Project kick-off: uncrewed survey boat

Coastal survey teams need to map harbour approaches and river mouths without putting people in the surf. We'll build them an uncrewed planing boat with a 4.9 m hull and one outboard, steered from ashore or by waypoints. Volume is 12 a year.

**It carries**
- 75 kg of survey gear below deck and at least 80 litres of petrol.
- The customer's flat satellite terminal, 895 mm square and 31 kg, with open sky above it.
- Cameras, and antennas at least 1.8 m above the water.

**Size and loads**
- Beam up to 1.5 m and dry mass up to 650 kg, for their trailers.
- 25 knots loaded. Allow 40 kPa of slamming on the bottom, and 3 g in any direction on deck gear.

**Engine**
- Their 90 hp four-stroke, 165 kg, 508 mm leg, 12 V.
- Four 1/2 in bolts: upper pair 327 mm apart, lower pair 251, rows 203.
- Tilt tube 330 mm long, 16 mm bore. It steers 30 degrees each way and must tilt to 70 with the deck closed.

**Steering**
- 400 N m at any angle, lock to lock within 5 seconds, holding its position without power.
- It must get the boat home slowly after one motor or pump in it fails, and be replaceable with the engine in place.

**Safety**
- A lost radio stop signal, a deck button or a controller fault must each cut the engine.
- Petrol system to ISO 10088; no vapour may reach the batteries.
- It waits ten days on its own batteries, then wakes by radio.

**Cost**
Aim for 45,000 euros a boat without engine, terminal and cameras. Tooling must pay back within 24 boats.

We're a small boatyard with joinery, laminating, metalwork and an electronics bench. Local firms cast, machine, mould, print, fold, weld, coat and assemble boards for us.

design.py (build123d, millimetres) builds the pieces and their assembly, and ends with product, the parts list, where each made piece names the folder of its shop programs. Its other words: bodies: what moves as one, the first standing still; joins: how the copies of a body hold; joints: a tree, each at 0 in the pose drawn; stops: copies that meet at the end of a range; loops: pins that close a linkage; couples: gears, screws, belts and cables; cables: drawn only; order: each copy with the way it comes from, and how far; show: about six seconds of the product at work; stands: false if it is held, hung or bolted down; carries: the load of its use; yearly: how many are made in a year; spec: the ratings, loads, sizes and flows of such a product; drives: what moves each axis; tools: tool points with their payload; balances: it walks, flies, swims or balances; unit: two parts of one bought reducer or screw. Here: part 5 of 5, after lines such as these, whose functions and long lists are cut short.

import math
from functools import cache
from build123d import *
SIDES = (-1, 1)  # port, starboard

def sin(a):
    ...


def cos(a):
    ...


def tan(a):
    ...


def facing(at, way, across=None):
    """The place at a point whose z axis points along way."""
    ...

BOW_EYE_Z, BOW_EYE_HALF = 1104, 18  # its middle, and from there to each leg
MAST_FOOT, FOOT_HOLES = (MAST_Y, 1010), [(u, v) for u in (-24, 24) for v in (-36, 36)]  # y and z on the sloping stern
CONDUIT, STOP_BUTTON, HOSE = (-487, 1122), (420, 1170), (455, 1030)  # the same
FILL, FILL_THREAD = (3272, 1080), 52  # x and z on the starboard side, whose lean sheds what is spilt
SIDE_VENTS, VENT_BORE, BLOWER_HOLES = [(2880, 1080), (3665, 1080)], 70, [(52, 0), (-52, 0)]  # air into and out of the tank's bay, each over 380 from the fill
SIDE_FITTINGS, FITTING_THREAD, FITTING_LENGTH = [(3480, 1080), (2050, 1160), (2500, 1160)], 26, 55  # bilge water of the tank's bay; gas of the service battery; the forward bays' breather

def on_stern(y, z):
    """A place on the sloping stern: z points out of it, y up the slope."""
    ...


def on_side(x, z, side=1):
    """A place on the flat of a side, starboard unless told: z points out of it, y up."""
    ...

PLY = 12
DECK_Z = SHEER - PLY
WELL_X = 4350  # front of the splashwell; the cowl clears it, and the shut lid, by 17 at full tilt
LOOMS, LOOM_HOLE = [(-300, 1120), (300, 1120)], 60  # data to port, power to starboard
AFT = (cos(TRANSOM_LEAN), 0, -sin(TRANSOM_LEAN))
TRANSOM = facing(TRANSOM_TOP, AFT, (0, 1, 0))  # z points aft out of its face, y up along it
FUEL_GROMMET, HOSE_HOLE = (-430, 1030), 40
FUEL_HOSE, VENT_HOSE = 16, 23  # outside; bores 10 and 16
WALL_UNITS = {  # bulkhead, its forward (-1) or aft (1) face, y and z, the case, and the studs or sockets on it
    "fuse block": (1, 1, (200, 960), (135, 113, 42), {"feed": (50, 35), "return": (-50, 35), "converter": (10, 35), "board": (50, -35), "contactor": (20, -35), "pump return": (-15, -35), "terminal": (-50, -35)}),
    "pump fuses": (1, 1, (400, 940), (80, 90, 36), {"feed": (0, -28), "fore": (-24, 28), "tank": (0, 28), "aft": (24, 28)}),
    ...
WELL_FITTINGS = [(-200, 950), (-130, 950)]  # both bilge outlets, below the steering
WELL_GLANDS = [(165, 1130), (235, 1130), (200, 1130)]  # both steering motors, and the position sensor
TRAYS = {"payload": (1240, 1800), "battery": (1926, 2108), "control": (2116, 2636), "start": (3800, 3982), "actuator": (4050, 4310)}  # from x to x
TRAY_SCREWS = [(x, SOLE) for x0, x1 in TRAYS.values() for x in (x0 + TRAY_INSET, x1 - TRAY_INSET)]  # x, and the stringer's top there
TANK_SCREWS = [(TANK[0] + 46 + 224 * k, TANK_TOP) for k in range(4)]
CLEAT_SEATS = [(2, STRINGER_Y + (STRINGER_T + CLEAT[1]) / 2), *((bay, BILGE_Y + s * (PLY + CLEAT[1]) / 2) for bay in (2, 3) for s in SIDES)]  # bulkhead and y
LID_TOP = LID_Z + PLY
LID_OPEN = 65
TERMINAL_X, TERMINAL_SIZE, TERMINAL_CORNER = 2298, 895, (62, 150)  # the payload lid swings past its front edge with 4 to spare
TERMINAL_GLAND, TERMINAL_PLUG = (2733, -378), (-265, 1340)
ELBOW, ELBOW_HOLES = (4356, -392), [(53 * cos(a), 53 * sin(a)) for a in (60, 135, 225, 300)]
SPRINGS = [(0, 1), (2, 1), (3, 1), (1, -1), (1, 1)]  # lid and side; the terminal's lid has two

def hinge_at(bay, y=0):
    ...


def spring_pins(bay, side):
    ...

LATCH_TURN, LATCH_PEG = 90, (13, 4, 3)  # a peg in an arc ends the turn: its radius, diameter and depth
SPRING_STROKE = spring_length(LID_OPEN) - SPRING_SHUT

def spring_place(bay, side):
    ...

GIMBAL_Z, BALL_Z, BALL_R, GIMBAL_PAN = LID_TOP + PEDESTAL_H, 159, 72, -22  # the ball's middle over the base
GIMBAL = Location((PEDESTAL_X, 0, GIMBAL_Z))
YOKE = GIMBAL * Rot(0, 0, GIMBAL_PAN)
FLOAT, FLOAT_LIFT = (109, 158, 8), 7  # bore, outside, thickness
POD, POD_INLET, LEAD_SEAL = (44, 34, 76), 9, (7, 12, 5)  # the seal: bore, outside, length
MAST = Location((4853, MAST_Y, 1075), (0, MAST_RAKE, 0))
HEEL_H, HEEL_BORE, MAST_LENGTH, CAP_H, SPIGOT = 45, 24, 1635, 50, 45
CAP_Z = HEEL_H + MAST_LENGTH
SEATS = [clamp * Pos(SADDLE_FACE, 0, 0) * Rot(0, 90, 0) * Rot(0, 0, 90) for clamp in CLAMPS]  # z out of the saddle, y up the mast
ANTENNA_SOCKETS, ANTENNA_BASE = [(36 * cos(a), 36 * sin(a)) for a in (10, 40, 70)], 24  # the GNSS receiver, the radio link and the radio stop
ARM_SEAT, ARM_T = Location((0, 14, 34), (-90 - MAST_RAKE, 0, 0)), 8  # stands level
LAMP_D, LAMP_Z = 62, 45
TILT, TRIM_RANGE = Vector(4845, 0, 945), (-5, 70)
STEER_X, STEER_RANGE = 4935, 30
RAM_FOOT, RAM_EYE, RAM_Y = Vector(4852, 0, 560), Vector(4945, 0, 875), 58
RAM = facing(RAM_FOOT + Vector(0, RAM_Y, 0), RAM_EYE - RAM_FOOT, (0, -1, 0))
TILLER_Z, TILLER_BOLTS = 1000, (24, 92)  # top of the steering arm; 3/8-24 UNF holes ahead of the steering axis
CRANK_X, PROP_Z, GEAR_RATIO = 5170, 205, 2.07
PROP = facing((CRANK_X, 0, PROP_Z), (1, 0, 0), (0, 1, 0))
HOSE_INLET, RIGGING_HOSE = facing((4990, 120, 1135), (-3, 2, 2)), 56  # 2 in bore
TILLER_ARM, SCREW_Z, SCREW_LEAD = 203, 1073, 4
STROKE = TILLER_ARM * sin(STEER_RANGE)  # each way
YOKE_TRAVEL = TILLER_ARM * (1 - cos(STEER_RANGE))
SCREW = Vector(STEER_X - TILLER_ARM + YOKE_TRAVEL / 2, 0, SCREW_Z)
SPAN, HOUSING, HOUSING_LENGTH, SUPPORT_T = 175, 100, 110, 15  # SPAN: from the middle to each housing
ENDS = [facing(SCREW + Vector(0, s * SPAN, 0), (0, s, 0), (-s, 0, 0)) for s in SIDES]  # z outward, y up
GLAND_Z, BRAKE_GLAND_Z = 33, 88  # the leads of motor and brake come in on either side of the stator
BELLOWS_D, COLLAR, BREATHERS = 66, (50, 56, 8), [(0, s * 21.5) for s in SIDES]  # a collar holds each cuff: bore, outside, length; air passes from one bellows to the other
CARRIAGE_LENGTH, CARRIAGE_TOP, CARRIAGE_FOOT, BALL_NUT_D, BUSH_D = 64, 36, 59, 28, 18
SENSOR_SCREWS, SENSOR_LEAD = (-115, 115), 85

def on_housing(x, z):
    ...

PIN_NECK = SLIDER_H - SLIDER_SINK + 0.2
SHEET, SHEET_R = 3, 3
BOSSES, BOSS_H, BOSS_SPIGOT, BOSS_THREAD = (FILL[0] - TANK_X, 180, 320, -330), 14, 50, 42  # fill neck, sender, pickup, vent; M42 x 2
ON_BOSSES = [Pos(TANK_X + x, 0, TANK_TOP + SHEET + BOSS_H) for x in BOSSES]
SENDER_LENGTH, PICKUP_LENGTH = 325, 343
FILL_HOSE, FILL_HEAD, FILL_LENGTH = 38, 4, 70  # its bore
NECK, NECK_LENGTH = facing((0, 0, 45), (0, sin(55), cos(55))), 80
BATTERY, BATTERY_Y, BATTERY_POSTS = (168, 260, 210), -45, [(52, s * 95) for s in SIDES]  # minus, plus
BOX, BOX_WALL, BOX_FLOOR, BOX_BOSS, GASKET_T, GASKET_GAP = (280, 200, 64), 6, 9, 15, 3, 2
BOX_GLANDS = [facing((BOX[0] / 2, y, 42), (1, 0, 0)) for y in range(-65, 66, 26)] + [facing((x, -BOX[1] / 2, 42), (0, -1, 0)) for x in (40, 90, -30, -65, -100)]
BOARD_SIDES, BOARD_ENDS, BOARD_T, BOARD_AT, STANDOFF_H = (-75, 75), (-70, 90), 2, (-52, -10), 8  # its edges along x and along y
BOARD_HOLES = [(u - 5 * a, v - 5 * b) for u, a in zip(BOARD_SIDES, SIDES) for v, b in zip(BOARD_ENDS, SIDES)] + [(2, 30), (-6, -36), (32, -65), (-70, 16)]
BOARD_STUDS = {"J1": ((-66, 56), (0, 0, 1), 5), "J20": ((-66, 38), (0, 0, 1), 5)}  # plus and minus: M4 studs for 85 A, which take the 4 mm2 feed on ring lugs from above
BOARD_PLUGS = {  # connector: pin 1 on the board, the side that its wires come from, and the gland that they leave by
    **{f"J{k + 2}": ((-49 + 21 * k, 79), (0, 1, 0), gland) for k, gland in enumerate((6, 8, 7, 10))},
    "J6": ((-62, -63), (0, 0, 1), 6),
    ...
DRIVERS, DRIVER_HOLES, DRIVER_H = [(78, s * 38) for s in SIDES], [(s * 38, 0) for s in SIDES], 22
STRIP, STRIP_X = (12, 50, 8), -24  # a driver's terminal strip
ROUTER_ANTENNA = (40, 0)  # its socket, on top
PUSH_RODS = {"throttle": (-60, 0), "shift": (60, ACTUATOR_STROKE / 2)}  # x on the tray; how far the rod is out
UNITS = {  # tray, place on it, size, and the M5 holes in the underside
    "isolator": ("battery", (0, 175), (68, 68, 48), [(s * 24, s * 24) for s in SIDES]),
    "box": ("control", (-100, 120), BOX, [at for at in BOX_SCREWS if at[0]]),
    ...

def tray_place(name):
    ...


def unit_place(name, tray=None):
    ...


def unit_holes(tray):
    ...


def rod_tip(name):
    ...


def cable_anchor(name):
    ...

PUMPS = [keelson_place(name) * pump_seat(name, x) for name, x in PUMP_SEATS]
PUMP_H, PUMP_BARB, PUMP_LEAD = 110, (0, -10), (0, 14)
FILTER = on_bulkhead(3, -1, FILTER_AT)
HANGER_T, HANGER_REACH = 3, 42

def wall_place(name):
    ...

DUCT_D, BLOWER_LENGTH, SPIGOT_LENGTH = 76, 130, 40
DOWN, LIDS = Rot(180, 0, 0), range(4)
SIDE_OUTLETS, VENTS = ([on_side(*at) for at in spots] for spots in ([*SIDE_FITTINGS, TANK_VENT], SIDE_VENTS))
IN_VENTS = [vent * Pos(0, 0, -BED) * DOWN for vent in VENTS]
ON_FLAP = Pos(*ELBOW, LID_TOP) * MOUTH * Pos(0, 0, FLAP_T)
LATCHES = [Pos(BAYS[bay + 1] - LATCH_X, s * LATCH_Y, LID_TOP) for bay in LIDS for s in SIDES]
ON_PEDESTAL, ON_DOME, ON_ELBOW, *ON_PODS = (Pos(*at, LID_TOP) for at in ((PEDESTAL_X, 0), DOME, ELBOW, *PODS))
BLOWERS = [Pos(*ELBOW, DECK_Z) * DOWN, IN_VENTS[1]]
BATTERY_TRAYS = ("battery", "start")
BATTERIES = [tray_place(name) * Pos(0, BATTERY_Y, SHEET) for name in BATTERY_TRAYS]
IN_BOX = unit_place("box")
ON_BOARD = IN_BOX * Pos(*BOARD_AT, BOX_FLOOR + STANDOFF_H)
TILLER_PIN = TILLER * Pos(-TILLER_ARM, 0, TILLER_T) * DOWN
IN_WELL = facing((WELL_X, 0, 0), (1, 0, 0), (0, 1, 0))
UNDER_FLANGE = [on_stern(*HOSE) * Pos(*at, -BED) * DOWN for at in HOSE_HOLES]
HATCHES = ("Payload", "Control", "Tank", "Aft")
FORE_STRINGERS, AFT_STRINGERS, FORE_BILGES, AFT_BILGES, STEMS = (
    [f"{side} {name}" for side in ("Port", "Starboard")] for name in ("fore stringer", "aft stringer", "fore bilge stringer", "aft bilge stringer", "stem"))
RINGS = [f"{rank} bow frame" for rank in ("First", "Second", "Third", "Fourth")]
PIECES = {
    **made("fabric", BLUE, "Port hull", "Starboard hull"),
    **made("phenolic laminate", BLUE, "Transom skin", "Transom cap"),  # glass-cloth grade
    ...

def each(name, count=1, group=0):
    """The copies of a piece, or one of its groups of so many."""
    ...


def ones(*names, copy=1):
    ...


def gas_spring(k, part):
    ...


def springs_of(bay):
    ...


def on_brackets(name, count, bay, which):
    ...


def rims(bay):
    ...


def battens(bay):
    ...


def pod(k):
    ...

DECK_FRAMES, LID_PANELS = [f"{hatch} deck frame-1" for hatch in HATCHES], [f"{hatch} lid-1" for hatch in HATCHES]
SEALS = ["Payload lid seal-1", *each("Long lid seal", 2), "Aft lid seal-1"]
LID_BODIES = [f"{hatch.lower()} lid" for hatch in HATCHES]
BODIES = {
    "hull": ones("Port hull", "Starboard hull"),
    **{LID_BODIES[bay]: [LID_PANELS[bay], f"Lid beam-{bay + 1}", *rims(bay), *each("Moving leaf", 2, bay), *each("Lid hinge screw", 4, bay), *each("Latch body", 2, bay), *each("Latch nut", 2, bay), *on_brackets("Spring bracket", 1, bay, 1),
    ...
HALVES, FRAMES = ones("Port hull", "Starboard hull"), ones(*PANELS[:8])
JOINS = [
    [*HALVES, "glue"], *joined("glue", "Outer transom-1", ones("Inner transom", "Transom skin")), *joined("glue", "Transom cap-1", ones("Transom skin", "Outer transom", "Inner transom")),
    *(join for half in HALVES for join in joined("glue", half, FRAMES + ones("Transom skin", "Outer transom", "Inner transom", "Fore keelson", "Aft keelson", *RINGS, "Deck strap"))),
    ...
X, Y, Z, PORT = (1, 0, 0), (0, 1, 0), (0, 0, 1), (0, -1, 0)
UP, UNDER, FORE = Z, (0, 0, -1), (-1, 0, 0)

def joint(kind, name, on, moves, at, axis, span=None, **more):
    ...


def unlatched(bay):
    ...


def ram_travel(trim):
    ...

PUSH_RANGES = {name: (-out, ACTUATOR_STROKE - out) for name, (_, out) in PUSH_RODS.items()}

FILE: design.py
JOINTS = [
    # It trims to 20 degrees under way. The board, which alone works the trim relays, tilts it further only with the steering centred, clear of the mast
    joint("hinge", "trim", "hull", "swivel", TILT, PORT, TRIM_RANGE),
    joint("hinge", "ram swing", "hull", "trim cylinder", RAM_FOOT, PORT),
    joint("slide", "ram", "trim cylinder", "trim rod", RAM.position, RAM.z_axis.direction, [ram_travel(a) for a in TRIM_RANGE]),
    joint("hinge", "steering", "swivel", "leg", (STEER_X, 0, TILLER_Z), Z, (-STEER_RANGE, STEER_RANGE)),
    joint("slide", "carriage", "swivel", "carriage", SCREW, Y, (-STROKE, STROKE)),
    joint("slide", "yoke", "carriage", "tiller block", TILLER_PIN.position, X, (0, YOKE_TRAVEL)),
    joint("hinge", "screw", "swivel", "screw", SCREW, Y),
    joint("hinge", "propeller", "leg", "propeller", PROP.position, FORE),  # right-handed: ahead is clockwise, seen from astern
    joint("hinge", "crank", "leg", "crank", (CRANK_X, 0, 1060), UNDER),
    *(joint("slide", name, "hull", f"{name} rod", rod_tip(name).position, Y, span) for name, span in PUSH_RANGES.items()),
    *(joint("hinge", lid, "hull", lid, hinge_at(bay), PORT, (0, LID_OPEN), after=unlatched(bay), holds_by=[gas_spring(springs_of(bay)[0], part) for part in ("tube", "rod")]) for bay, lid in enumerate(LID_BODIES)),
    # A latch makes a quarter turn and draws the lid down; its cam and detent lie inside it
    *(joint("hinge", f"latch {k + 1}", LID_BODIES[k // 2], f"latch {k + 1}", latch.position, (0, 0, -SIDES[k % 2]), (0, LATCH_TURN), holds_by=ones("Latch body", "Latch spindle", copy=k + 1)) for k, latch in enumerate(LATCHES)),
    *(joint("hinge", f"spring swing {k}", "hull", f"spring tube {k}", spring_pins(*spring)[0], PORT) for k, spring in enumerate(SPRINGS, 1)),
    *(joint("slide", f"spring {k}", f"spring tube {k}", f"spring rod {k}", spring_pins(*spring)[0], spring_place(*spring).x_axis.direction, (0, SPRING_STROKE)) for k, spring in enumerate(SPRINGS, 1)),
    joint("slide", "vent float", "aft lid", "vent float", ON_DOME.position, Z, (0, FLOAT_LIFT), holds_by="load"),
    joint("hinge", "camera pan", "aft lid", "gimbal arm", GIMBAL.position, Z),
    joint("hinge", "camera tilt", "gimbal arm", "camera ball", (YOKE * Pos(0, 0, BALL_Z)).position, -YOKE.x_axis.direction, (0, 150)),
]
LOOPS = [
    {"between": ["trim rod", "swivel"], "at": list(RAM_EYE), "axis": Y},
    {"between": ["tiller block", "leg"], "at": list((TILLER_PIN * Pos(0, 0, -PIN_NECK / 2)).position), "axis": Z},
    *({"between": [f"spring rod {k}", LID_BODIES[spring[0]]], "at": list(spring_pins(*spring)[1]), "axis": Y} for k, spring in enumerate(SPRINGS, 1)),
]
STOPS = [
    *({"joint": "carriage", "at": s * STROKE, "between": ["Carriage-1", f"Stop sleeve-{2 + s}"]} for s in SIDES),
    *({"joint": name, "at": end, "between": ones("Cable actuator", "Actuator rod", copy=k)} for k, (name, span) in enumerate(PUSH_RANGES.items(), 1) for end in span),
    *({"joint": lid, "at": LID_OPEN, "between": [gas_spring(springs_of(bay)[0], part) for part in ("tube", "rod")]} for bay, lid in enumerate(LID_BODIES)),
    *({"joint": lid, "at": 0, "between": [LID_PANELS[bay], f"Lid stop-{2 * bay + 1}"]} for bay, lid in enumerate(LID_BODIES)),
    *({"joint": f"latch {k}", "at": end, "between": ones("Latch body", "Latch spindle", copy=k)} for k in range(1, 9) for end in (0, LATCH_TURN)),
    *({"joint": "vent float", "at": end, "between": ones("Vent float", seat)} for end, seat in ((0, "Aft lid"), (FLOAT_LIFT, "Dome vent"))),
]


# ---------------------------------------------------------------- order of assembly
def put(copies, way=None, travel=60):
    copies = [copies] if isinstance(copies, str) else copies
    way = way.z_axis.direction if isinstance(way, Location) else way
    return {"put": copies, **({"from": list(way), "travel": travel} if way is not None else {})}


def led(copies, *moves):
    return {"put": copies, "path": [list(move) for move in moves]}


def aside(name, steps, way, travel):
    return [{"group": name, "steps": steps}, put(f"@{name}", way, travel)]


def tray_steps(name, k, steps, way=UP):
    return [*aside(f"{name} tray", steps, way, 620), put(each("Stringer screw", 4, k), UP)]


def battery_steps(k):
    tray, battery, fuse, strap, isolator = ones("Battery tray", "Battery", "Battery fuse", "Battery strap", "Isolator", copy=k + 1)
    return [put(tray), put([battery, isolator], UP), put(each("Isolator screw", 2, k), UNDER), put(f"Strap pad-{k + 1}", UP), put([strap, fuse, f"Battery nut-{k + 1}"], UP, 230), put(each("Strap screw", 2, k), UP), put(each("Strap nut", 2, k), UNDER)]


def wall_steps(k, name):
    out = wall_place(list(WALL_UNITS)[k])
    return [put(f"{name}-1", out, 70), put(each("Wall screw", 2, k), out)]


def pod_steps(k):
    shell, camera, *screws = pod(k)
    return [put(shell, UP), put(screws, UNDER), put(camera, PORT)]


GEAR_STEPS = [
    [],
    [put("Deck gland-1", UP), put("Deck gland nut-1", UNDER), put(each("Cradle pad", 4), UP), put(each("Cradle post", 4), UP), put(each("Post washer", 4), UNDER), put(each("Post screw", 4), UNDER), put(each("Cradle block", 4), UP),
     put("Satellite terminal-1", UP, 160), put(each("Block screw", 2), PORT), put(each("Block screw", 2, 1), Y)],
    [*pod_steps(0), put("Lead seal-1", UP)],
    [*pod_steps(1), put("Vent float-1", UP), put(ones("Dome vent", "Elbow vent"), UP), put(each("Dome screw", 3), UNDER), put(each("Elbow screw", 4), UP, 15),
     *(put(copy, ON_FLAP, 15) for copy in ones("Vent flap", "Flap washer", "Flap screw")),
     *aside("camera post", [put("Pedestal-1"), put(ones("Gimbal base", "Gimbal arm", "Camera ball"), UP), put(each("Gimbal screw", 4), UNDER, 260)], UP, 60), put(each("Pedestal screw", 4), UP, 480),
     put(each("Pedestal washer", 4), UNDER), put(each("Pedestal nut", 4), UNDER)],
]


def hatch_steps(bay):
    lid = [put(LID_PANELS[bay]), put(rims(bay), UP), put([f"Lid beam-{bay + 1}", *on_brackets("Spring bracket", 1, bay, 1)], UNDER), put(on_brackets("Bracket screw", 2, bay, 1), UP),
           put(each("Latch body", 2, bay) + each("Latch spindle", 2, bay), UP), put(each("Latch nut", 2, bay), UNDER), *GEAR_STEPS[bay]]
    steps = [put(DECK_FRAMES[bay]), put(on_brackets("Spring bracket", 1, bay, 0), UNDER), put(on_brackets("Bracket screw", 2, bay, 0), UP),
             put([SEALS[bay], *each("Fixed leaf", 2, bay), *each("Moving leaf", 2, bay), *each("Lid stop", 2, bay)], UP), put(each("Frame hinge screw", 4, bay), UNDER),
             *([put("Deck strap-1", UP)] if bay == 0 else []),
             *([put("Vent seal-1", UP), put("Blower-1", UNDER), put(each("Blower screw", 2), UNDER)] if bay == 3 else []),
             *aside(LID_BODIES[bay], lid, UP, 120), put(each("Lid hinge screw", 4, bay), UP, 18), *(put(each(name, 2, bay), UNDER) for name in ("Pawl", "Pawl washer", "Pawl screw"))]
    for k in springs_of(bay):
        outboard = Vector(0, SPRINGS[k][1], 0)
        ends = (k + 1, k + 1 + len(SPRINGS))
        steps += [put([f"Spring nut-{n}" for n in ends], UNDER), put([gas_spring(k, "tube"), gas_spring(k, "rod")], UNDER),
                  *(put(f"Spring {name}-{n}", outboard * way) for name in ("sleeve", "pin") for n, way in zip(ends, SIDES))]
    return aside(f"{HATCHES[bay].lower()} hatch", steps, UP, 200)


def drive_end_steps(k):
    """One end of the steering actuator, from its housing outward."""
    out = ENDS[k].z_axis.direction
    housing, seal, outer, inner, stator, gland, key, hub, rotor, nut, ring, brake, disc = ones(
        "End housing", "Shaft seal", "Bearing outer ring", "Bearing inner ring", "Steering stator", "Motor gland", "Key", "Rotor hub", "Steering rotor", "Hub nut", "O-ring", "Brake", "Brake disc", copy=k + 1)
    return [
        put(each("Stop sleeve", 2, k), out, 190), *(put(copy, out, 150) for copy in ones("Seal sleeve", "Shim", copy=k + 1)),
        *aside(f"motor housing {k + 1}", [put(housing), put([outer, inner], -out), put(seal, -out), put(f"Bellows collar-{k + 1}", -out), put(stator, out, 90), put([gland, f"Brake gland-{k + 1}"], UP), put(ring, out)], out, 160),
        led([key], (0, 0, 6), out * 90),
        *aside(f"rotor {k + 1}", [put(hub), put(rotor, out)], out, 130), put(nut, out, 80),
        *aside(f"brake end {k + 1}", [put(("Port arm-1", "Starboard arm-1")[k]), put([brake, disc], -out), put(each("Brake screw", 3, k), -out)], out, 80),
        put([*each("Housing screw", 2, k), *each("Guide rod washer", 2, k), f"Override seal-{k + 1}"], out), put(each("Guide rod nut", 2, k), out),
    ]


def mast_unit_steps(k, steps):
    seat = SEATS[k]
    return [*aside(f"mast unit {k + 1}", [put(f"Clamp saddle-{k + 1}"), *steps, put(f"Saddle screw-{k + 1}", seat * DOWN)], seat, 40), put(f"Clamp cap-{k + 1}", seat * DOWN), put(each("Clamp screw", 2, k), seat * DOWN)]


OUTBOARD_PARTS = [*ones("Clamp bracket", "Swivel bracket", "Trim cylinder", "Trim rod", "Midsection", "Powerhead", "Top cowl", "Lower cowl", "Gearcase", "Carrier bearing", "Pinion bearing", "Crankshaft", "Propeller shaft"), *each("Gear bearing", 2)]
FOOT = on_stern(*MAST_FOOT)
ORDER = [
    put("Port hull-1"), put([*(battens(bay)[0] for bay in LIDS), "Stern batten-1"], Y, 520),
    put("Vent outlet-1", SIDE_OUTLETS[3], 80), put("Outlet nut-6", SIDE_OUTLETS[3] * DOWN, 80),
    led(["Mast pad-1"], FOOT.z_axis.direction * -25, (0, 600, 0)), put(ones("Mast foot", "Conduit gland"), FOOT), put(each("Foot screw", 4), FOOT, 200),
    *(led(copies, FOOT.z_axis.direction * -25, (0, 600, 0)) for copies in ([*each("Foot washer", 4), "Conduit nut-1"], each("Foot nut", 4))),

    *aside("frame grid", [
        put("Middle bulkhead-1"), put(ones("Fore keelson", "Aft keelson", *FORE_STRINGERS, *AFT_STRINGERS, *FORE_BILGES, *AFT_BILGES), UP, 900), put([frame for frame in FRAMES if frame != "Middle bulkhead-1"], UP, 400),
        *(put(each("Cross dowel", len(TRAY_SCREWS + TANK_SCREWS), k), (0, s, 0), 25) for k, s in enumerate(SIDES)),
        *aside("bow", [put("Port stem-1"), put("Starboard stem-1", Y), put("Bow eye plate-1", X), *(put(ring, X, 1000) for ring in ones(*RINGS))], FORE, 60),
        *(put(copy, AFT) for copy in ones("Inner transom", "Outer transom", "Transom skin")),
        *(step for k, plate in enumerate(ones("Upper backing plate", "Lower backing plate")) for step in (
            {"group": f"engine studs {k + 1}", "steps": [put(plate), put(each("Engine bolt", 2, k), -Vector(AFT), 100)]}, led([f"@engine studs {k + 1}"], Vector(AFT) * -110, (0, 0, 700)))),
        put("Well floor-1", UP, 600), put("Transom cap-1", TRANSOM.y_axis.direction), put(each("Well side", 2), UP, 600), put(each("Buoyancy block", 8) + each("Cleat", 2 * len(CLEAT_SEATS)), UP, 800),
        put(each("Loom grommet", 6) + ones("Fuel grommet"), X, 25), put([*each("Bilge outlet", 2), *each("Deck gland", 4)[1:]], X, 70),
        put(each("Outlet nut", 2) + each("Deck gland nut", 4)[1:], FORE), put(["Drain plug-1", *each("Well drain", 2), *each("Eye bolt", 2)], AFT, 80),
        *(led(each(name, 2), Vector(AFT) * -110, (0, 0, 700)) for name in ("Eye plate", "Eye washer", "Eye nut")),
        *(step for k, name in enumerate(("Fuse block", "Pump fuse block", "Terminal relay", "Stop receiver", "Engine gateway")) for step in wall_steps(k, name)),
        put("Fuel filter-1", FORE, 90), put(each("Filter screw", 2), FORE, 120),
    ], Y, 1400),
    *aside("starboard side", [
        put("Starboard hull-1"), put([*(battens(bay)[1] for bay in LIDS), "Stern batten-2"], PORT, 520), put(ones("Hose flange", "Stop plate"), on_stern(*HOSE)),
        put([*each("Flange screw", 3), "Stop button-1"], on_stern(*HOSE)), put([*each("Flange washer", 3), "Stop button nut-1"], UNDER_FLANGE[0]), put(each("Flange nut", 3), UNDER_FLANGE[0]),
        put(["Fuel fill-1", "Bilge outlet-3", "Battery vent-1", "Breather-1", *each("Side vent", 2)], VENTS[0], 80), put(["Fill nut-1", *each("Outlet nut", 5)[2:], "Duct flange-1", "Blower-2"], IN_VENTS[0], 80),
        put([*each("Vent screw", 4), "Filler cap-1"], VENTS[0]), put(each("Vent nut", 4), IN_VENTS[0], 150)], Y, 750),
    put("Stem saddle-1", FORE), put("Bow eye-1", FORE, 140), led(each("Bow eye nut", 2), (1300, 0, 0), (0, 0, 300)), led(["Inspection cover-1"], (40, 0, 0), (0, 0, 320)),
    *aside("tank", [put("Tank shell-1"), put([*each("Tank end", 2), "Tank baffle-1"], UP, 355), put("Tank top-1", UP), put(each("Tank boss", len(BOSSES)), UP), put(ones("Fill neck", "Fuel sender", "Fuel pickup", "Vent valve"), UP, 365)], UP, 850),
    put(each("Stringer screw", 4, 5) + each("Stringer screw", 4, 6), UP),
    put("Payload tray-1", UP, 620), put(each("Stringer screw", 4), UP),
    *tray_steps("service battery", 1, battery_steps(0)),
    *tray_steps("control", 2, [
        put("Control tray-1"),
        *aside("control box", [put("Control box-1"), put(each("Box gland", 6), X), put(each("Box gland", len(BOX_GLANDS))[6:], PORT), put(each("Standoff", len(BOARD_HOLES)) + each("Steering driver", 2), UP, 70), put(["Power board-1", *each("Driver screw", 4)], UP, 70),
                               put(each("Board screw", len(BOARD_HOLES)), UP), put("Box gasket-1", UP), put("Box lid-1", UP), put(each("Box screw", 6), UP)], UP, 60),
        put(ones("Autopilot computer", "Router", "Converter", "Contactor", "Charge relay"), UP, 90), put(each("Unit screw", len(unit_holes("control"))), UNDER)]),
    *tray_steps("start battery", 3, battery_steps(1)),
    *tray_steps("actuator", 4, [put("Actuator tray-1"), put(each("Cable sleeve", 2) + each("Cable core", 2), Y, 190), led(each("Sleeve nut", 2), (0, -190, 0), (0, 0, 60)),
                                led(each("Cable actuator", 2) + each("Actuator rod", 2), (0, -20, 0), (0, 0, 80)), put(each("Actuator screw", 4), UNDER)], (-sin(6), 0, cos(6))),
    put(each("Bilge pump", len(PUMPS)), UP, 850), put(each("Pump screw", 2 * len(PUMPS)), UP, 850), put("Inspection cover-2", UP),
    *aside("engine", [
        put(OUTBOARD_PARTS), put("Propeller-1", X, 160), put("Propeller nut-1", X), put(each("Tiller dowel", 2), UP, 30), put("Tiller plate-1", UP, 30),
        put(each("Tiller bolt washer", 2), UP, 30), put(each("Tiller bolt", 2), UP, 40), put("Tilt rod-1", Y, 460), put("Spacer-1", PORT, 140), put("Spacer-2", Y, 140),
        put("Tiller block-1", UP), put("Tiller pin-1", UP), put("Tiller washer-1", UNDER), put("Tiller nut-1", UNDER),
        *aside("steering actuator", [
            put("Carriage-1"), put(each("Guide bush", 2), PORT), put(each("Guide bush", 2, 1), Y), put("Magnet-1", UP),
            put(ones("Ball screw", "Ball nut"), Y, 350), put(each("Ball nut screw", 6), Y), put("Bellows collar-3", PORT, 290), put("Bellows collar-4", Y, 290), put(each("Guide rod", 2), Y, 370),
            *drive_end_steps(0), *drive_end_steps(1),
            *aside("cover", [put("Actuator cover-1"), put("Position sensor-1", UNDER, 110), put(each("Sensor screw", 2), UP)], UP, 110), put(each("Cover screw", 4), UP)], FORE, 200),
        put("Tilt rod washer-1", PORT), put("Tilt rod washer-2", Y), put("Tilt rod bolt-1", PORT), put("Tilt rod bolt-2", Y)], AFT, 320),
    put(each("Engine washer", 4), AFT, 25), put(each("Engine nut", 4), AFT, 25),
    *(step for bay in LIDS for step in hatch_steps(bay)),
    *aside("mast", [put("Mast tube-1"), put("Mast heel-1", MAST * DOWN), put("Mast cap-1", MAST), put("GNSS antenna-1", MAST)], MAST, 40),
    *mast_unit_steps(0, [put("Camera hood-1", SEATS[0]), put(ones("Mast camera", "Camera window"), SEATS[0], 100)]),
    *mast_unit_steps(1, [*aside("panoramic arm", [put("Camera arm-1"), put("Insert-1", SEATS[1] * DOWN), put("Panoramic camera-1", SEATS[1] * ARM_SEAT), put("Tripod screw-1", SEATS[1] * ARM_SEAT * DOWN, 20)], SEATS[1], 40)]),
    *mast_unit_steps(2, [*aside("lamp", [put("Lamp holder-1"), put("Insert-2", SEATS[2] * DOWN), put("Lamp-1", SEATS[2].x_axis.direction, 100)], SEATS[2], 40)]),
    *mast_unit_steps(3, [put("Horn-1", SEATS[3])]),
]


# ---------------------------------------------------------------- cables and hoses
# Rails
#   START 12 V: start battery 75 Ah, 150 A fuse, isolator; to the starter and the trim pump, and back from the 35 A alternator, through the rigging hose.
#   SERVICE 12 V: service battery 75 Ah, 150 A fuse, isolator; charged over the 120 A charge relay. Both batteries' cables are 25 mm2.
#   PUMPS 12 V: taken ahead of the service isolator (25 mm2), so they work on a boat that is switched off; each pump has its own 5 A fuse and lead (2 x 1.5 mm2; 3 A).
#   Fuse block, with the negative bus: contactor 60 A (16 mm2), power board 30 A (2 x 4 mm2 on 85 A studs; it takes 27 A at most), terminal relay 20 A (2 x 2.5 mm2; 13 A).
#   Board branches, each fused and switched: computer, router and GNSS 5 A; cameras 7.5 A, with 5 V 2 A for the panoramic one (2 x 1.25 mm2); both blowers 10 A; lamp, horn and the terminal relay's coil 5 A.
#   STANDBY: the board's logic and the stop receiver alone stay on, 0.1 A, which the battery gives for two weeks to half charge. The board sheds its branches when the battery falls to 12 V, and the receiver wakes it.
#   RUN 12 V 15 A: behind two stop relays in series, whose contacts are watched. Each coil lies behind the stop receiver's contact and its own contact of the stop button; a watchdog timer holds one, the
#     board's processor the other, which it drops if both steering drivers fall silent while the engine runs. It feeds both bridges, the start and trim outputs, the contactor's coil and the engine's run line.
#   STEER 24 V 25 A: contactor, then converter, then both steering drivers.
# Loads
#   Steering motors (8.2 A, 13 A peak each), their Hall sensors and brakes (0.4 A): one driver and one lead each, which forks to the two glands. Both brakes take their plus from the 24 V rail, and the drivers' brake outputs are joined, so either releases both. Position sensor: its own lead, to both drivers.
#   Throttle and shift actuators (4 A) and their potentiometers: the board's two bridges, by the control loom. Stop button and fuel sender: the board, by the same loom; the sender's lead also earths the tank.
#   Stop receiver: its own lead, straight to the board, and its own coaxial cable to the antenna; the radio link in the router has the second one.
#   Engine: its run line, starter relay and two trim relays on the board's outputs, and its trim sender on an input; by the control loom, through the rigging hose.
#     Its speed, oil pressure, temperature and alarms come from its data port, by the gateway: the starter is let go at 500 rpm, and the gear is shifted only under 1000.
#   CAN joins the computer, the board, both steering drivers, the engine gateway and the GNSS receiver, and feeds the last two. They are its ends, and each holds a terminator of 120 ohm.
#   Gimbal (two motors, encoders): its own drivers, by the gimbal lead. Cameras, GNSS, lamp and horn: router and board, by the mast looms and the conduit.
#   Pumps and blowers: by the service loom, in which each pump's alarm lead comes back to an input of the board.
# A loom or lead holds all its cores, and each hose has two clips at each barb
RUBBER, RED, GREY = "black rubber", "red rubber", "grey rubber"


def cable(d, finish, *route, widest=10):
    """A run through corners, with its bends as wide as they can be up to so many diameters. A name says which body holds the corners after it."""
    body, bodies, points = "hull", [], []
    for item in route:
        if isinstance(item, str):
            body = item
        else:
            bodies.append(body)
            points.append(item.position if isinstance(item, Location) else Vector(item))
    ways = [(b - a).normalized() for a, b in zip(points, points[1:])]
    reach = [0, *(tan(a.get_angle(b) / 2) for a, b in zip(ways, ways[1:])), 0]
    room = [0.98 * (b - a).length / max(u + v, 1e-6) for a, b, u, v in zip(points, points[1:], reach, reach[1:])]
    through = [(bodies[0], points[0], ways[0])]
    for k in range(1, len(ways)):
        setback = reach[k] * min(widest * d, room[k - 1], room[k])
        through += [(bodies[k], points[k] - ways[k - 1] * setback, ways[k - 1]), (bodies[k], points[k] + ways[k] * setback, ways[k])][:1 + (setback > 0.1)]
    return {"d": d, "finish": finish, "through": [[on, list(at), list(way)] for on, at, way in [*through, (bodies[-1], points[-1], ways[-1])]]}


def out_of(place, *heights):
    """Points along a place's z axis."""
    return [place * Pos(0, 0, z) for z in heights]


def gland(k, run):
    return out_of(IN_BOX * BOX_GLANDS[k], -BOX_WALL, 18, run)


def in_box(k, run=20):
    return out_of(IN_BOX * BOX_GLANDS[k], -BOX_WALL, -BOX_WALL - run)


def to_board(at, side):
    """Over the board's parts and down into a plug, or round into the side of a terminal."""
    end = Vector(*at, BOARD_T + 4.5)
    near = end + Vector(*side[:2]) * 12
    return [ON_BOARD * Pos(point) for point in (near + Vector(0, 0, 30), near, end)[:3 - side[2]]]


def to_driver(k, y, run=20):
    return out_of(IN_BOX * Pos(*DRIVERS[k], BOX_FLOOR + DRIVER_H) * facing((STRIP_X + STRIP[0] / 2, y, STRIP[2] / 2), X), run, 0)


def plug(name, y, run=70):
    return out_of(unit_place(name) * facing((UNITS[name][2][0] / 2, y, 16), X), 22, run)


def stud(name, at, run, tray=None):
    return out_of(unit_place(name, tray) * Pos(*at, UNITS[name][2][2]), 14, run)


def post(k, pole, run=85):
    return out_of(BATTERIES[k] * Pos(*BATTERY_POSTS[pole], BATTERY[2]), 26 if pole else 18, run)


def loom(side, slot, x0, x1):
    """A straight run through the bulkheads' grommets, in one of their five places."""
    y, z = LOOMS[side > 0]
    return [(x, y + 15 * sin(72 * slot), z - 15 * cos(72 * slot)) for x in (x0, x1)]


def tap(side, slot, x):
    """A breakout of a loom."""
    return loom(side, slot, x, x)[0]


def into_hose(slot, run=170):
    return out_of(on_stern(*HOSE) * Pos(13.5 * cos(60 * slot), 13.5 * sin(60 * slot)), -run, 0)


def into_well(at, before=170, beyond=-FITTING_LENGTH):
    return out_of(IN_WELL * Pos(*at), -before, beyond)


def on_wall(unit, name, run=90):
    (*_, depth), studs = WALL_UNITS[unit][3:]
    return out_of(wall_place(unit) * Pos(*studs[name], depth), 14, run)


def fused(name, run=90):
    return on_wall("fuse block", name, run)


def pump_barb(k, run):
    return out_of(PUMPS[k] * Pos(*PUMP_BARB, PUMP_H), 28, run)


def pump_lead(k, run):
    return out_of(PUMPS[k] * Pos(*PUMP_LEAD, PUMP_H), run, 0)


def to_conduit(at, run=130):
    return out_of(on_stern(*CONDUIT) * Pos(*at), -run, -22)


def to_antenna(k):
    return up_mast(*((*ANTENNA_SOCKETS[k], CAP_Z + CAP_H + ANTENNA_BASE - run) for run in (70, 0)))


def tank_barb(k, run):
    return out_of(ON_BOSSES[k] * facing((0, 0, 30), PORT), 45, run)


def up_mast(*corners):
    return [MAST * Pos(*corner) for corner in corners]


def slack(x, y, drop, width):
    """A loop that hangs from a lid's underside and comes up again further aft; it pays out as the lid opens."""
    return [(x, y, DECK_Z - 21), "hull", (x, y, DECK_Z - drop), (x + width, y, DECK_Z - drop)]


def mast_tie(z):
    """Round the mast and the conduit."""
    return cable(2.5, RUBBER, *up_mast((0, 18, z), (-18, 18, z), (-18, -14, z), (-8, -49, z), (18, -49, z), (18, 18, z), (2, 18, z)))


CONDUIT_TOP, CAMERA_TAP, TERMINAL_TAP, DATA_TAP, PUMP_TAP = (2, -36, 810), (3010, -360, 1040), (2030, -290, 1020), tap(-1, 2, 3800), (2130, 370, 1000)
SERVICE_TAPS, CONTROL_TAPS = [tap(-1, 4, x) for x in (2700, 3560, 4060)], [tap(1, 4, x) for x in (2700, 3250, 3960)]
MOTOR_FORKS = [(4672, s * (SPAN + GLAND_Z), 1207) for s in SIDES]
RISER_X = (TRAYS["actuator"][1] + WELL_X - PLY) / 2  # the aft pump's hose and lead come up between the last tray and the well
CABLES = [
    cable(12, RUBBER, (-31, 0, BOW_EYE_Z + 23), (-16, 0, 1196), (62, 0, 1232), (140, 0, 1207), (280, 0, 1212), (425, 0, 1219)),  # bow line
    cable(7, RUBBER, (-24, -9, BOW_EYE_Z + 20), (14, -30, 1150), (72, -64, 1186)),  # its tail
    cable(RIGGING_HOSE, RUBBER, *out_of(on_stern(*HOSE), 4, 105), (4866, 462, 1378), (4846, 190, 1364), "leg", *out_of(HOSE_INLET, 105, -10)),  # rigging hose, bore 51
    cable(5, RUBBER, "leg", (5215, -179, 1030), (5192, -192, 996), (5222, -166, 915), (5216, -166, 845), (5130, -150, 780), "swivel", (4945, -140, 860), (4945, -125, 932), (4945, -84, 932)),  # the outboard's own leads, to its trim pump
    cable(5, RUBBER, "leg", (5240, -163, 985), (5254, -178, 950), (5264, -160, 880), (5230, -154, 846), (5150, -140, 885), "swivel", (4990, -135, 952), (4950, -115, 952), (4950, -84, 952)),  # and its trim sender
    cable(22, RUBBER, *out_of(on_stern(*CONDUIT), -22, 126), *up_mast((6, -36, 300), CONDUIT_TOP)),  # mast conduit
    *(mast_tie(z) for z in (340, 480, 620, 760)),
    cable(7, RUBBER, *up_mast(CONDUIT_TOP, (12, -38, 850), (52, -30, 900), (30, -22, 1150), (16, -18, 1330), (-4, -44, 1400), (-8, -44, 1450), (-24, -22, 1490)), SEATS[0] * Pos(0, -95, 20), SEATS[0] * Pos(0, -40, 20)),  # mast camera
    cable(5, RUBBER, *up_mast(CONDUIT_TOP, (14, -40, 850), (46, -10, 900), (22, 6, 1200), (14, 18, 1350), (6, 42, 1400), (6, 42, 1450), (18, 16, 1530), (36, 8, 1590)), *to_antenna(0)),  # GNSS
    *(cable(5, RUBBER, *up_mast(CONDUIT_TOP, (30 + 6 * k, -26, 815), (36 + 6 * k, 12, 850), (28 + 6 * k, 28, 950), (2 + 6 * k, 20, 1020), (2 + 6 * k, 20, 1330), (-6 + 6 * k, 40, 1400), (-6 + 6 * k, 40, 1450), (2 + 6 * k, 22, 1530),
                                (10 + 16 * k, 36 - 4 * k, 1600)), *to_antenna(2 - k)) for k in (0, 1)),  # both coaxial cables
    cable(4, RUBBER, *up_mast((14, -19, 1345), (34, -42, 1385)), SEATS[1] * ARM_SEAT * Pos(-32, 0, -10), SEATS[1] * ARM_SEAT * Pos(-32, 0, 45), SEATS[1] * ARM_SEAT * Pos(-14, 0, 45)),  # panoramic camera
    cable(4, GREY, *up_mast(CONDUIT_TOP, (0, -48, 860)), SEATS[2] * Pos(90, -40, LAMP_Z), SEATS[2] * Pos(90, 0, LAMP_Z), SEATS[2] * Pos(50, 0, LAMP_Z)),  # lamp
    cable(4, GREY, *up_mast(CONDUIT_TOP, (-4, -38, 830), (-36, -56, 826)), SEATS[3] * Pos(0, -75, 44), SEATS[3] * Pos(0, -39, 44)),  # horn
    cable(7, RUBBER, "aft lid", *out_of(GIMBAL * facing((0, 0, 21), FORE), 110, 165), "tank lid", (3570, -210, 1395), *out_of(ON_PODS[0] * Pos(0, POD_INLET), 102, 76, -12, -60), (3356, -370, 1170),
          (3356, -370, 980), (3230, -370, 980), (3230, -370, 1215), *slack(2910, -360, 380, 100), CAMERA_TAP),  # gimbal; its first loop holds 450 to draw out through the pod, and the tank lid takes 290
    cable(3, RUBBER, "tank lid", *out_of(ON_PODS[0] * Pos(0, 3), 27, -45), (3250, -380, 1225), *slack(2910, -370, 380, 100), CAMERA_TAP),  # forward side camera
    cable(7, RUBBER, CAMERA_TAP, (3010, -360, 990), (2940, -310, 990), *loom(-1, 3, 2900, 2740), (2666, -186, 900), *plug("router", -36)[::-1]),  # both, to the router
    cable(3, RUBBER, "aft lid", *out_of(ON_PODS[1] * Pos(0, 3), 27, -1, -15), (4440, -446, 1250), (4420, -448, 1250.5), (4290, -448, 1250.5), (4230, -390, 1250.5), (4180, -370, 1230), *slack(3850, -370, 300, 80), (3930, -350, 1060), DATA_TAP),  # aft side camera
    cable(9, RED, "control lid", *out_of(facing((TERMINAL_X + TERMINAL_SIZE / 2, *TERMINAL_PLUG), X), 9, 48), (2793, -350, 1345), *out_of(Pos(*TERMINAL_GLAND, LID_TOP), 72, 20, -20, -75), (2600, -290, 1190),
          *slack(1960, -340, 380, 70), (2030, -340, 1020), TERMINAL_TAP),  # terminal
    cable(6, GREY, TERMINAL_TAP, (2030, -290, 960), (2546, -260, 900), (2641, -168, 850), *plug("router", -18)[::-1]),  # its data
    cable(8, RED, TERMINAL_TAP, (2030, -200, 1074), *on_wall("terminal relay", "out", 110)[::-1]),  # its supply
    cable(8, RED, *fused("terminal", 60), (1968, 100, 1000), *on_wall("terminal relay", "in", 70)[::-1]),
    cable(4, GREY, *gland(10, 45), (2170, -25, 1000), *on_wall("terminal relay", "coil", 200)[::-1]),
    *(cable(10, RED, *post(k, 1), *stud("isolator", (25, -25), 245, tray)[::-1]) for k, tray in enumerate(BATTERY_TRAYS)),
    cable(10, RED, *stud("isolator", (25, 25), 110), *stud("charge relay", (0, 20), 108)[::-1]),  # service rail
    cable(10, RED, *stud("isolator", (25, 25), 204), *fused("feed")[::-1]),
    cable(10, RED, *stud("isolator", (25, -25), 70), (2090, 400, 880), *on_wall("pump fuses", "feed", 130)[::-1]),  # the pumps' rail
    *(cable(5, RUBBER, *on_wall("pump fuses", name, 70), PUMP_TAP) for name in ("fore", "tank", "aft")),
    cable(8, RUBBER, *fused("pump return", 60), (1975, 300, 950), PUMP_TAP),
    cable(10, RUBBER, PUMP_TAP, (2230, 340, 1060), (2300, -200, 1110), tap(-1, 4, 2500), SERVICE_TAPS[0]),
    cable(10, RUBBER, *post(0, 0, 125), (2040, 150, 1110), *fused("return")[::-1]),
    cable(8, RED, *fused("contactor", 400), *stud("contactor", (0, 15), 124)[::-1]),
    cable(8, RUBBER, *fused("converter", 300), (2526, 10, 960), (2666, -7, 900), *plug("converter", 18, 85)[::-1]),
    cable(8, RED, *stud("contactor", (0, -15), 70), (2646, -7, 860), *plug("converter", 18, 66)[::-1]),
    cable(8, RED, *plug("converter", -18, 75), (2651, -43, 880), (2496, 55, 880), *gland(0, 80)[::-1]),  # 24 V
    cable(10, RUBBER, *fused("board", 506), (2501, 185, 920), *gland(5, 85)[::-1]),  # the board's feed and return
    cable(10, RED, *stud("charge relay", (0, -20), 250), *loom(1, 0, 2700, 3850), *stud("isolator", (25, 25), 240, "start")[::-1]),  # charging link
    cable(10, RUBBER, *post(0, 0, 150), *loom(1, 1, 2650, 3830), *post(1, 0, 150)[::-1]),  # common return
    cable(10, RED, *stud("isolator", (25, 25), 130, "start"), (4300, 440, 930), *into_hose(0)),  # starter
    cable(10, RUBBER, *post(1, 0), (4280, 430, 1010), *into_hose(2)),
    cable(8, GREY, *gland(6, 55), (2396, -30, 765), *plug("computer", 36, 85)[::-1]),
    cable(6, GREY, *plug("computer", 0, 60), (2376, -120, 830), (2626, -114, 830), *plug("router", 36, 55)[::-1]),  # data and the router's supply
    cable(6, RUBBER, *gland(8, 50), (2246, -30, 860), (2640, -132, 860), *plug("router", 18, 68)[::-1]),  # the cameras' supply, which the router passes on to them
    cable(5, RUBBER, *gland(9, 50), (2211, -30, 1000), *on_wall("stop receiver", "lead", 150)[::-1]),  # radio stop
    cable(5, RUBBER, *on_wall("stop receiver", "antenna", 90), (2676, -240, 1115), *loom(-1, 1, 2730, 4130), (4280, -470, 1095), (4450, -465, 1075), *to_conduit((0, 7.5))),  # both coaxial cables, to the mast
    cable(5, RUBBER, *stud("router", ROUTER_ANTENNA, 200), *((x, *LOOMS[0]) for x in (2620, 4110)), (4280, -475, 1030), (4450, -465, 1010), *to_conduit((0, -7.5))),
    cable(10, GREY, *plug("router", 0, 80), (2651, -150, 930), tap(-1, 2, 2690), DATA_TAP),
    cable(10, GREY, DATA_TAP, tap(-1, 2, 4150), (4290, -480, 1070), (4450, -470, 1050), *to_conduit((-5, 0))),  # data to the mast
    cable(10, RUBBER, *gland(7, 75), (2366, -55, 950), tap(-1, 4, 2640), SERVICE_TAPS[0]),  # service loom
    *(cable(10, RUBBER, *run) for run in zip(SERVICE_TAPS, SERVICE_TAPS[1:])),
    cable(10, RUBBER, SERVICE_TAPS[2], tap(-1, 4, 4120), (4280, -460, 1050), (4450, -450, 1030), *to_conduit((5, 0))),
    cable(5, RUBBER, SERVICE_TAPS[0], (2740, -250, 1090), (2740, 20, 1060), (2740, 20, 700), *pump_lead(0, 80)),  # fore pump
    cable(5, RUBBER, SERVICE_TAPS[1], (3610, -240, 1080), (3610, -30, 1000), (3610, -30, 700), *pump_lead(2, 80)),  # pump in the tank's bay
    cable(5, RUBBER, SERVICE_TAPS[1], (3560, -240, 1160), (3560, 380, 1160), *out_of(BLOWERS[1] * facing((0, 0, BLOWER_LENGTH / 2), PORT), 80, DUCT_D / 2)),  # its blower
    cable(5, RUBBER, SERVICE_TAPS[2], (4130, -240, 1150), (RISER_X, 20, 1150), (RISER_X, 20, 620), *pump_lead(1, 94)),  # aft pump
    cable(5, RUBBER, SERVICE_TAPS[2], (4200, -392, 1170), (ELBOW[0] - 38, ELBOW[1], 1170)),  # blower
    cable(10, GREY, *gland(4, 105), (2521, 220, 1000), tap(1, 4, 2650), CONTROL_TAPS[0]),  # control loom
    *(cable(10, GREY, *run) for run in zip(CONTROL_TAPS, CONTROL_TAPS[1:])),
    cable(10, GREY, CONTROL_TAPS[2], tap(1, 4, 4050), (4330, 440, 1060), *into_hose(1, 150)),
    cable(5, GREY, CONTROL_TAPS[2], (3990, 365, 1000), *on_wall("gateway", "bus", 150)[::-1]),  # engine data
    cable(5, GREY, *on_wall("gateway", "engine", 200), (4300, 455, 975), *out_of(on_stern(*HOSE), -170, 0)),
    cable(4, GREY, CONTROL_TAPS[0], (2730, 220, 1040), *out_of(unit_place("contactor") * Pos(24, 0, UNITS["contactor"][2][2]), 100, 0)),  # contactor's coil
    *(cable(6, RUBBER, CONTROL_TAPS[2], (4040 + 40 * k, 200, 1060), *out_of(unit_place(name) * facing((0, 15, 65), Y), 70, 0)) for k, name in enumerate(PUSH_RODS)),
    cable(6, RUBBER, CONTROL_TAPS[2], (4330, 440, 1075), (4480, 420, 1080), *out_of(on_stern(*STOP_BUTTON), -130, SHEET - 47)),  # stop button
    cable(5, RUBBER, CONTROL_TAPS[1], (3330, 200, 1080), *out_of(ON_BOSSES[1], 160, 16)),  # fuel sender
    *(cable(9, RUBBER, *gland(2 + k, 70 + 20 * k), (2486 + 20 * k, 160, 1040), *loom(1, 2 + k, 2660, 3950), *into_well(WELL_GLANDS[k], beyond=80), (4550, 200 + 35 * s, 1010),
            "swivel", (4630, s * (SPAN + GLAND_Z), 1207), MOTOR_FORKS[k], *out_of(ENDS[k] * on_housing(0, GLAND_Z), 84, -14)) for k, s in enumerate(SIDES)),  # steering motors
    *(cable(5, RUBBER, "swivel", fork, *out_of(end * on_housing(0, BRAKE_GLAND_Z), 84, -20)) for fork, end in zip(MOTOR_FORKS, ENDS)),  # their brakes
    # Neoprene bellows, 26 to 230 long, seal the greased screw from each housing to the carriage
    *(cable(BELLOWS_D, RUBBER, "swivel", end, "carriage", end * Pos(0, 0, CARRIAGE_LENGTH / 2 - SPAN)) for end in ENDS),
    cable(5, GREY, *gland(1, 55), (2471, 150, 1060), *((x, *LOOMS[1]) for x in (2660, 3950)), *into_well(WELL_GLANDS[2], beyond=80), (4550, 150, 1040), "swivel", (4676, SENSOR_LEAD, 1182), *out_of(Pos(SCREW + Vector(0, SENSOR_LEAD, HOUSING / 2)), 59, 10)),
    *(cable(3, RED, *in_box(k), *to_board(at, side)) for at, side, k in BOARD_PLUGS.values()),  # inside the control box: the board's wires
    *(cable(4, colour, *in_box(k), *to_board(at, side)) for colour, (at, side, k) in zip((RED, RUBBER), BOARD_STUDS.values())),
    *(cable(d, RUBBER, *in_box(k), *to_driver(n, y)) for d, k, n, y in ((5, 0, 0, -20), (3, 1, 0, -1), (6, 2, 0, 18), (6, 3, 1, -18))),  # 24 V, position sensor and both motors
    cable(3, GREY, *in_box(6, 12), *out_of(IN_BOX * BOX_GLANDS[7], -BOX_WALL - 12), *to_driver(0, -10, 30)),  # CAN
    cable(3, GREY, *in_box(6, 60), *in_box(4, 40)[::-1]),  # CAN, on to the control loom
    cable(6, RUBBER, *(IN_BOX * Pos(x + STRIP_X, y + s * STRIP[1] / 2, BOX_FLOOR + DRIVER_H + STRIP[2] / 2) for (x, y), s in zip(DRIVERS, SIDES[::-1]))),  # 24 V, CAN and position, on to the second driver, and the core that joins both brake outputs
    *(cable(9, RED, *out_of(cable_anchor(name), 60, 240 - 25 * k), (4480, 480 - 25 * k, 830), *into_hose(5 - k), widest=16) for k, name in enumerate(PUSH_RODS)),  # push-pull cables
    cable(FUEL_HOSE, RUBBER, *tank_barb(2, 130), *out_of(FILTER * facing((0, -34, HANGER_REACH), FORE), 170, 62)),  # fuel, to the filter
    cable(FUEL_HOSE, RUBBER, *out_of(FILTER * facing((0, -34, HANGER_REACH), X), 62, 130), (3540, -530, 900), *((x, *FUEL_GROMMET) for x in (3540, 3950)), (4260, 400, 1000), (4420, 440, 960), *into_hose(3)),
    cable(VENT_HOSE, RUBBER, *tank_barb(3, 300), *out_of(SIDE_OUTLETS[3], -150, -FITTING_LENGTH), widest=4),  # the tank breathes overboard; this hose never falls
    cable(FILL_HOSE + 10, RUBBER, *out_of(ON_BOSSES[0] * NECK, NECK_LENGTH - 36, 264), on_side(*FILL) * Pos(0, 0, 36 - FILL_LENGTH)),  # fill hose; it falls all the way
    cable(DUCT_D, GREY, *out_of(BLOWERS[0], BLOWER_LENGTH, 336), (4230, -335, 610)),  # each blower draws from its bay's bilge
    cable(DUCT_D, GREY, *out_of(BLOWERS[1], BLOWER_LENGTH, 150), (3693, 150, 958), (3693, 150, 540)),
    cable(DUCT_D, GREY, *out_of(IN_VENTS[0], SPIGOT_LENGTH, 400), (SIDE_VENTS[0][0] + 80, 60, 830)),  # fresh air, to the other end of the tank
    cable(10, GREY, *out_of(BATTERIES[0] * Pos(-55, 105, BATTERY[2]), 0, 75), *out_of(SIDE_OUTLETS[1], -150, -FITTING_LENGTH)),  # the service battery's gas goes overboard
    cable(19, GREY, *pump_barb(0, 150), (2745, -290, 880), *loom(-1, 0, 2600, 3950), *into_well(WELL_FITTINGS[0], 200)),  # bilge water, into the splashwell
    cable(19, GREY, *pump_barb(1, 104), (RISER_X, -50, 630), (RISER_X, -50, 1080), (4200, -90, 1080), *into_well(WELL_FITTINGS[1], 150), widest=3.2),
    cable(19, GREY, *pump_barb(2, 400), (3480, 100, 960), *out_of(SIDE_OUTLETS[0], -240, -FITTING_LENGTH)),
]

product = {
    "name": "Uncrewed surface vessel, 4.9 m",
    "yearly": 12,
    "pieces": PIECES,
    "bodies": BODIES,
    "joins": JOINS,
    "joints": JOINTS,
    "loops": LOOPS,
    "stops": STOPS,
    "couples": [
        {"follows": "screw", "drive": "carriage", "ratio": -360 / SCREW_LEAD, "between": ones("Ball screw", "Ball nut"), "unit": True},
        {"follows": "crank", "drive": "propeller", "ratio": GEAR_RATIO, "between": ones("Crankshaft", "Propeller shaft"), "unit": True},  # in forward gear; the dog clutch also gives neutral and reverse
    ],
    "drives": [
        {"joint": "trim", "by": ones("Trim cylinder", "Trim rod"), "rated": 2200, "peak": 3000, "speed": 5, "brake": True},  # a 40 mm ram at 150 bar: the engine's weight and 2 kN of thrust
        {"joint": "steering", "by": ones("Steering stator", "Steering rotor"), "rated": 490, "peak": 700, "speed": 15, "brake": True},  # two motors of 1.25 N m on one screw, less the friction of the carriage's bushes and block
        {"joint": "propeller", "by": ones("Powerhead", "Crankshaft"), "rated": 240, "peak": 280, "speed": 15900, "brake": False},
        *({"joint": name, "by": ones("Cable actuator", "Actuator rod", copy=k), "rated": 200, "peak": 300, "speed": 70, "brake": True} for k, name in enumerate(PUSH_RODS, 1)),  # their cables work levers under the cowl
        {"joint": "camera pan", "by": ones("Gimbal base", "Gimbal arm"), "rated": 0.5, "peak": 1, "speed": 60, "brake": False},
        {"joint": "camera tilt", "by": ones("Gimbal arm", "Camera ball"), "rated": 0.5, "peak": 1, "speed": 60, "brake": False},
    ],
    "tools": [{"on": "Payload tray-1", "at": list((tray_place("payload") * Pos(0, 0, SHEET)).position), "payload_kg": 75}],
    "carries": [{"on": ["Payload tray-1"], "newtons": 750}],
    "balances": True,  # it floats, 3 to 4 degrees stern down, and rights itself from 60
    "stands": False,
    "cables": CABLES,
    "order": ORDER,
    "show": [
        {"move": {"shift": 35, "throttle": 25, "propeller": 360, "camera tilt": 80, "camera pan": -60}, "seconds": 1.2},
        {"move": {"throttle": 70, "propeller": 1080, "steering": STEER_RANGE, "trim": 6, "camera pan": 30}, "seconds": 1.5},
        {"move": {"propeller": 2160, "steering": -STEER_RANGE, "trim": 18, "camera pan": -130}, "seconds": 2},
        {"move": {"shift": 0, "throttle": 0, "propeller": 2520, "steering": 0, "trim": 0, "camera tilt": 0, "camera pan": 0}, "seconds": 1.5},
    ],
    "spec": {
        "grams": 500000,
        "volts": 12,
        "flows": [{"of": "petrol", "bar": 0.2, "bore": 6, "in": list((ON_BOSSES[2] * Pos(0, 0, 3 - PICKUP_LENGTH)).position), "out": list((ON_BOSSES[2] * Pos(0, -42, 30)).position)}],
    },
}
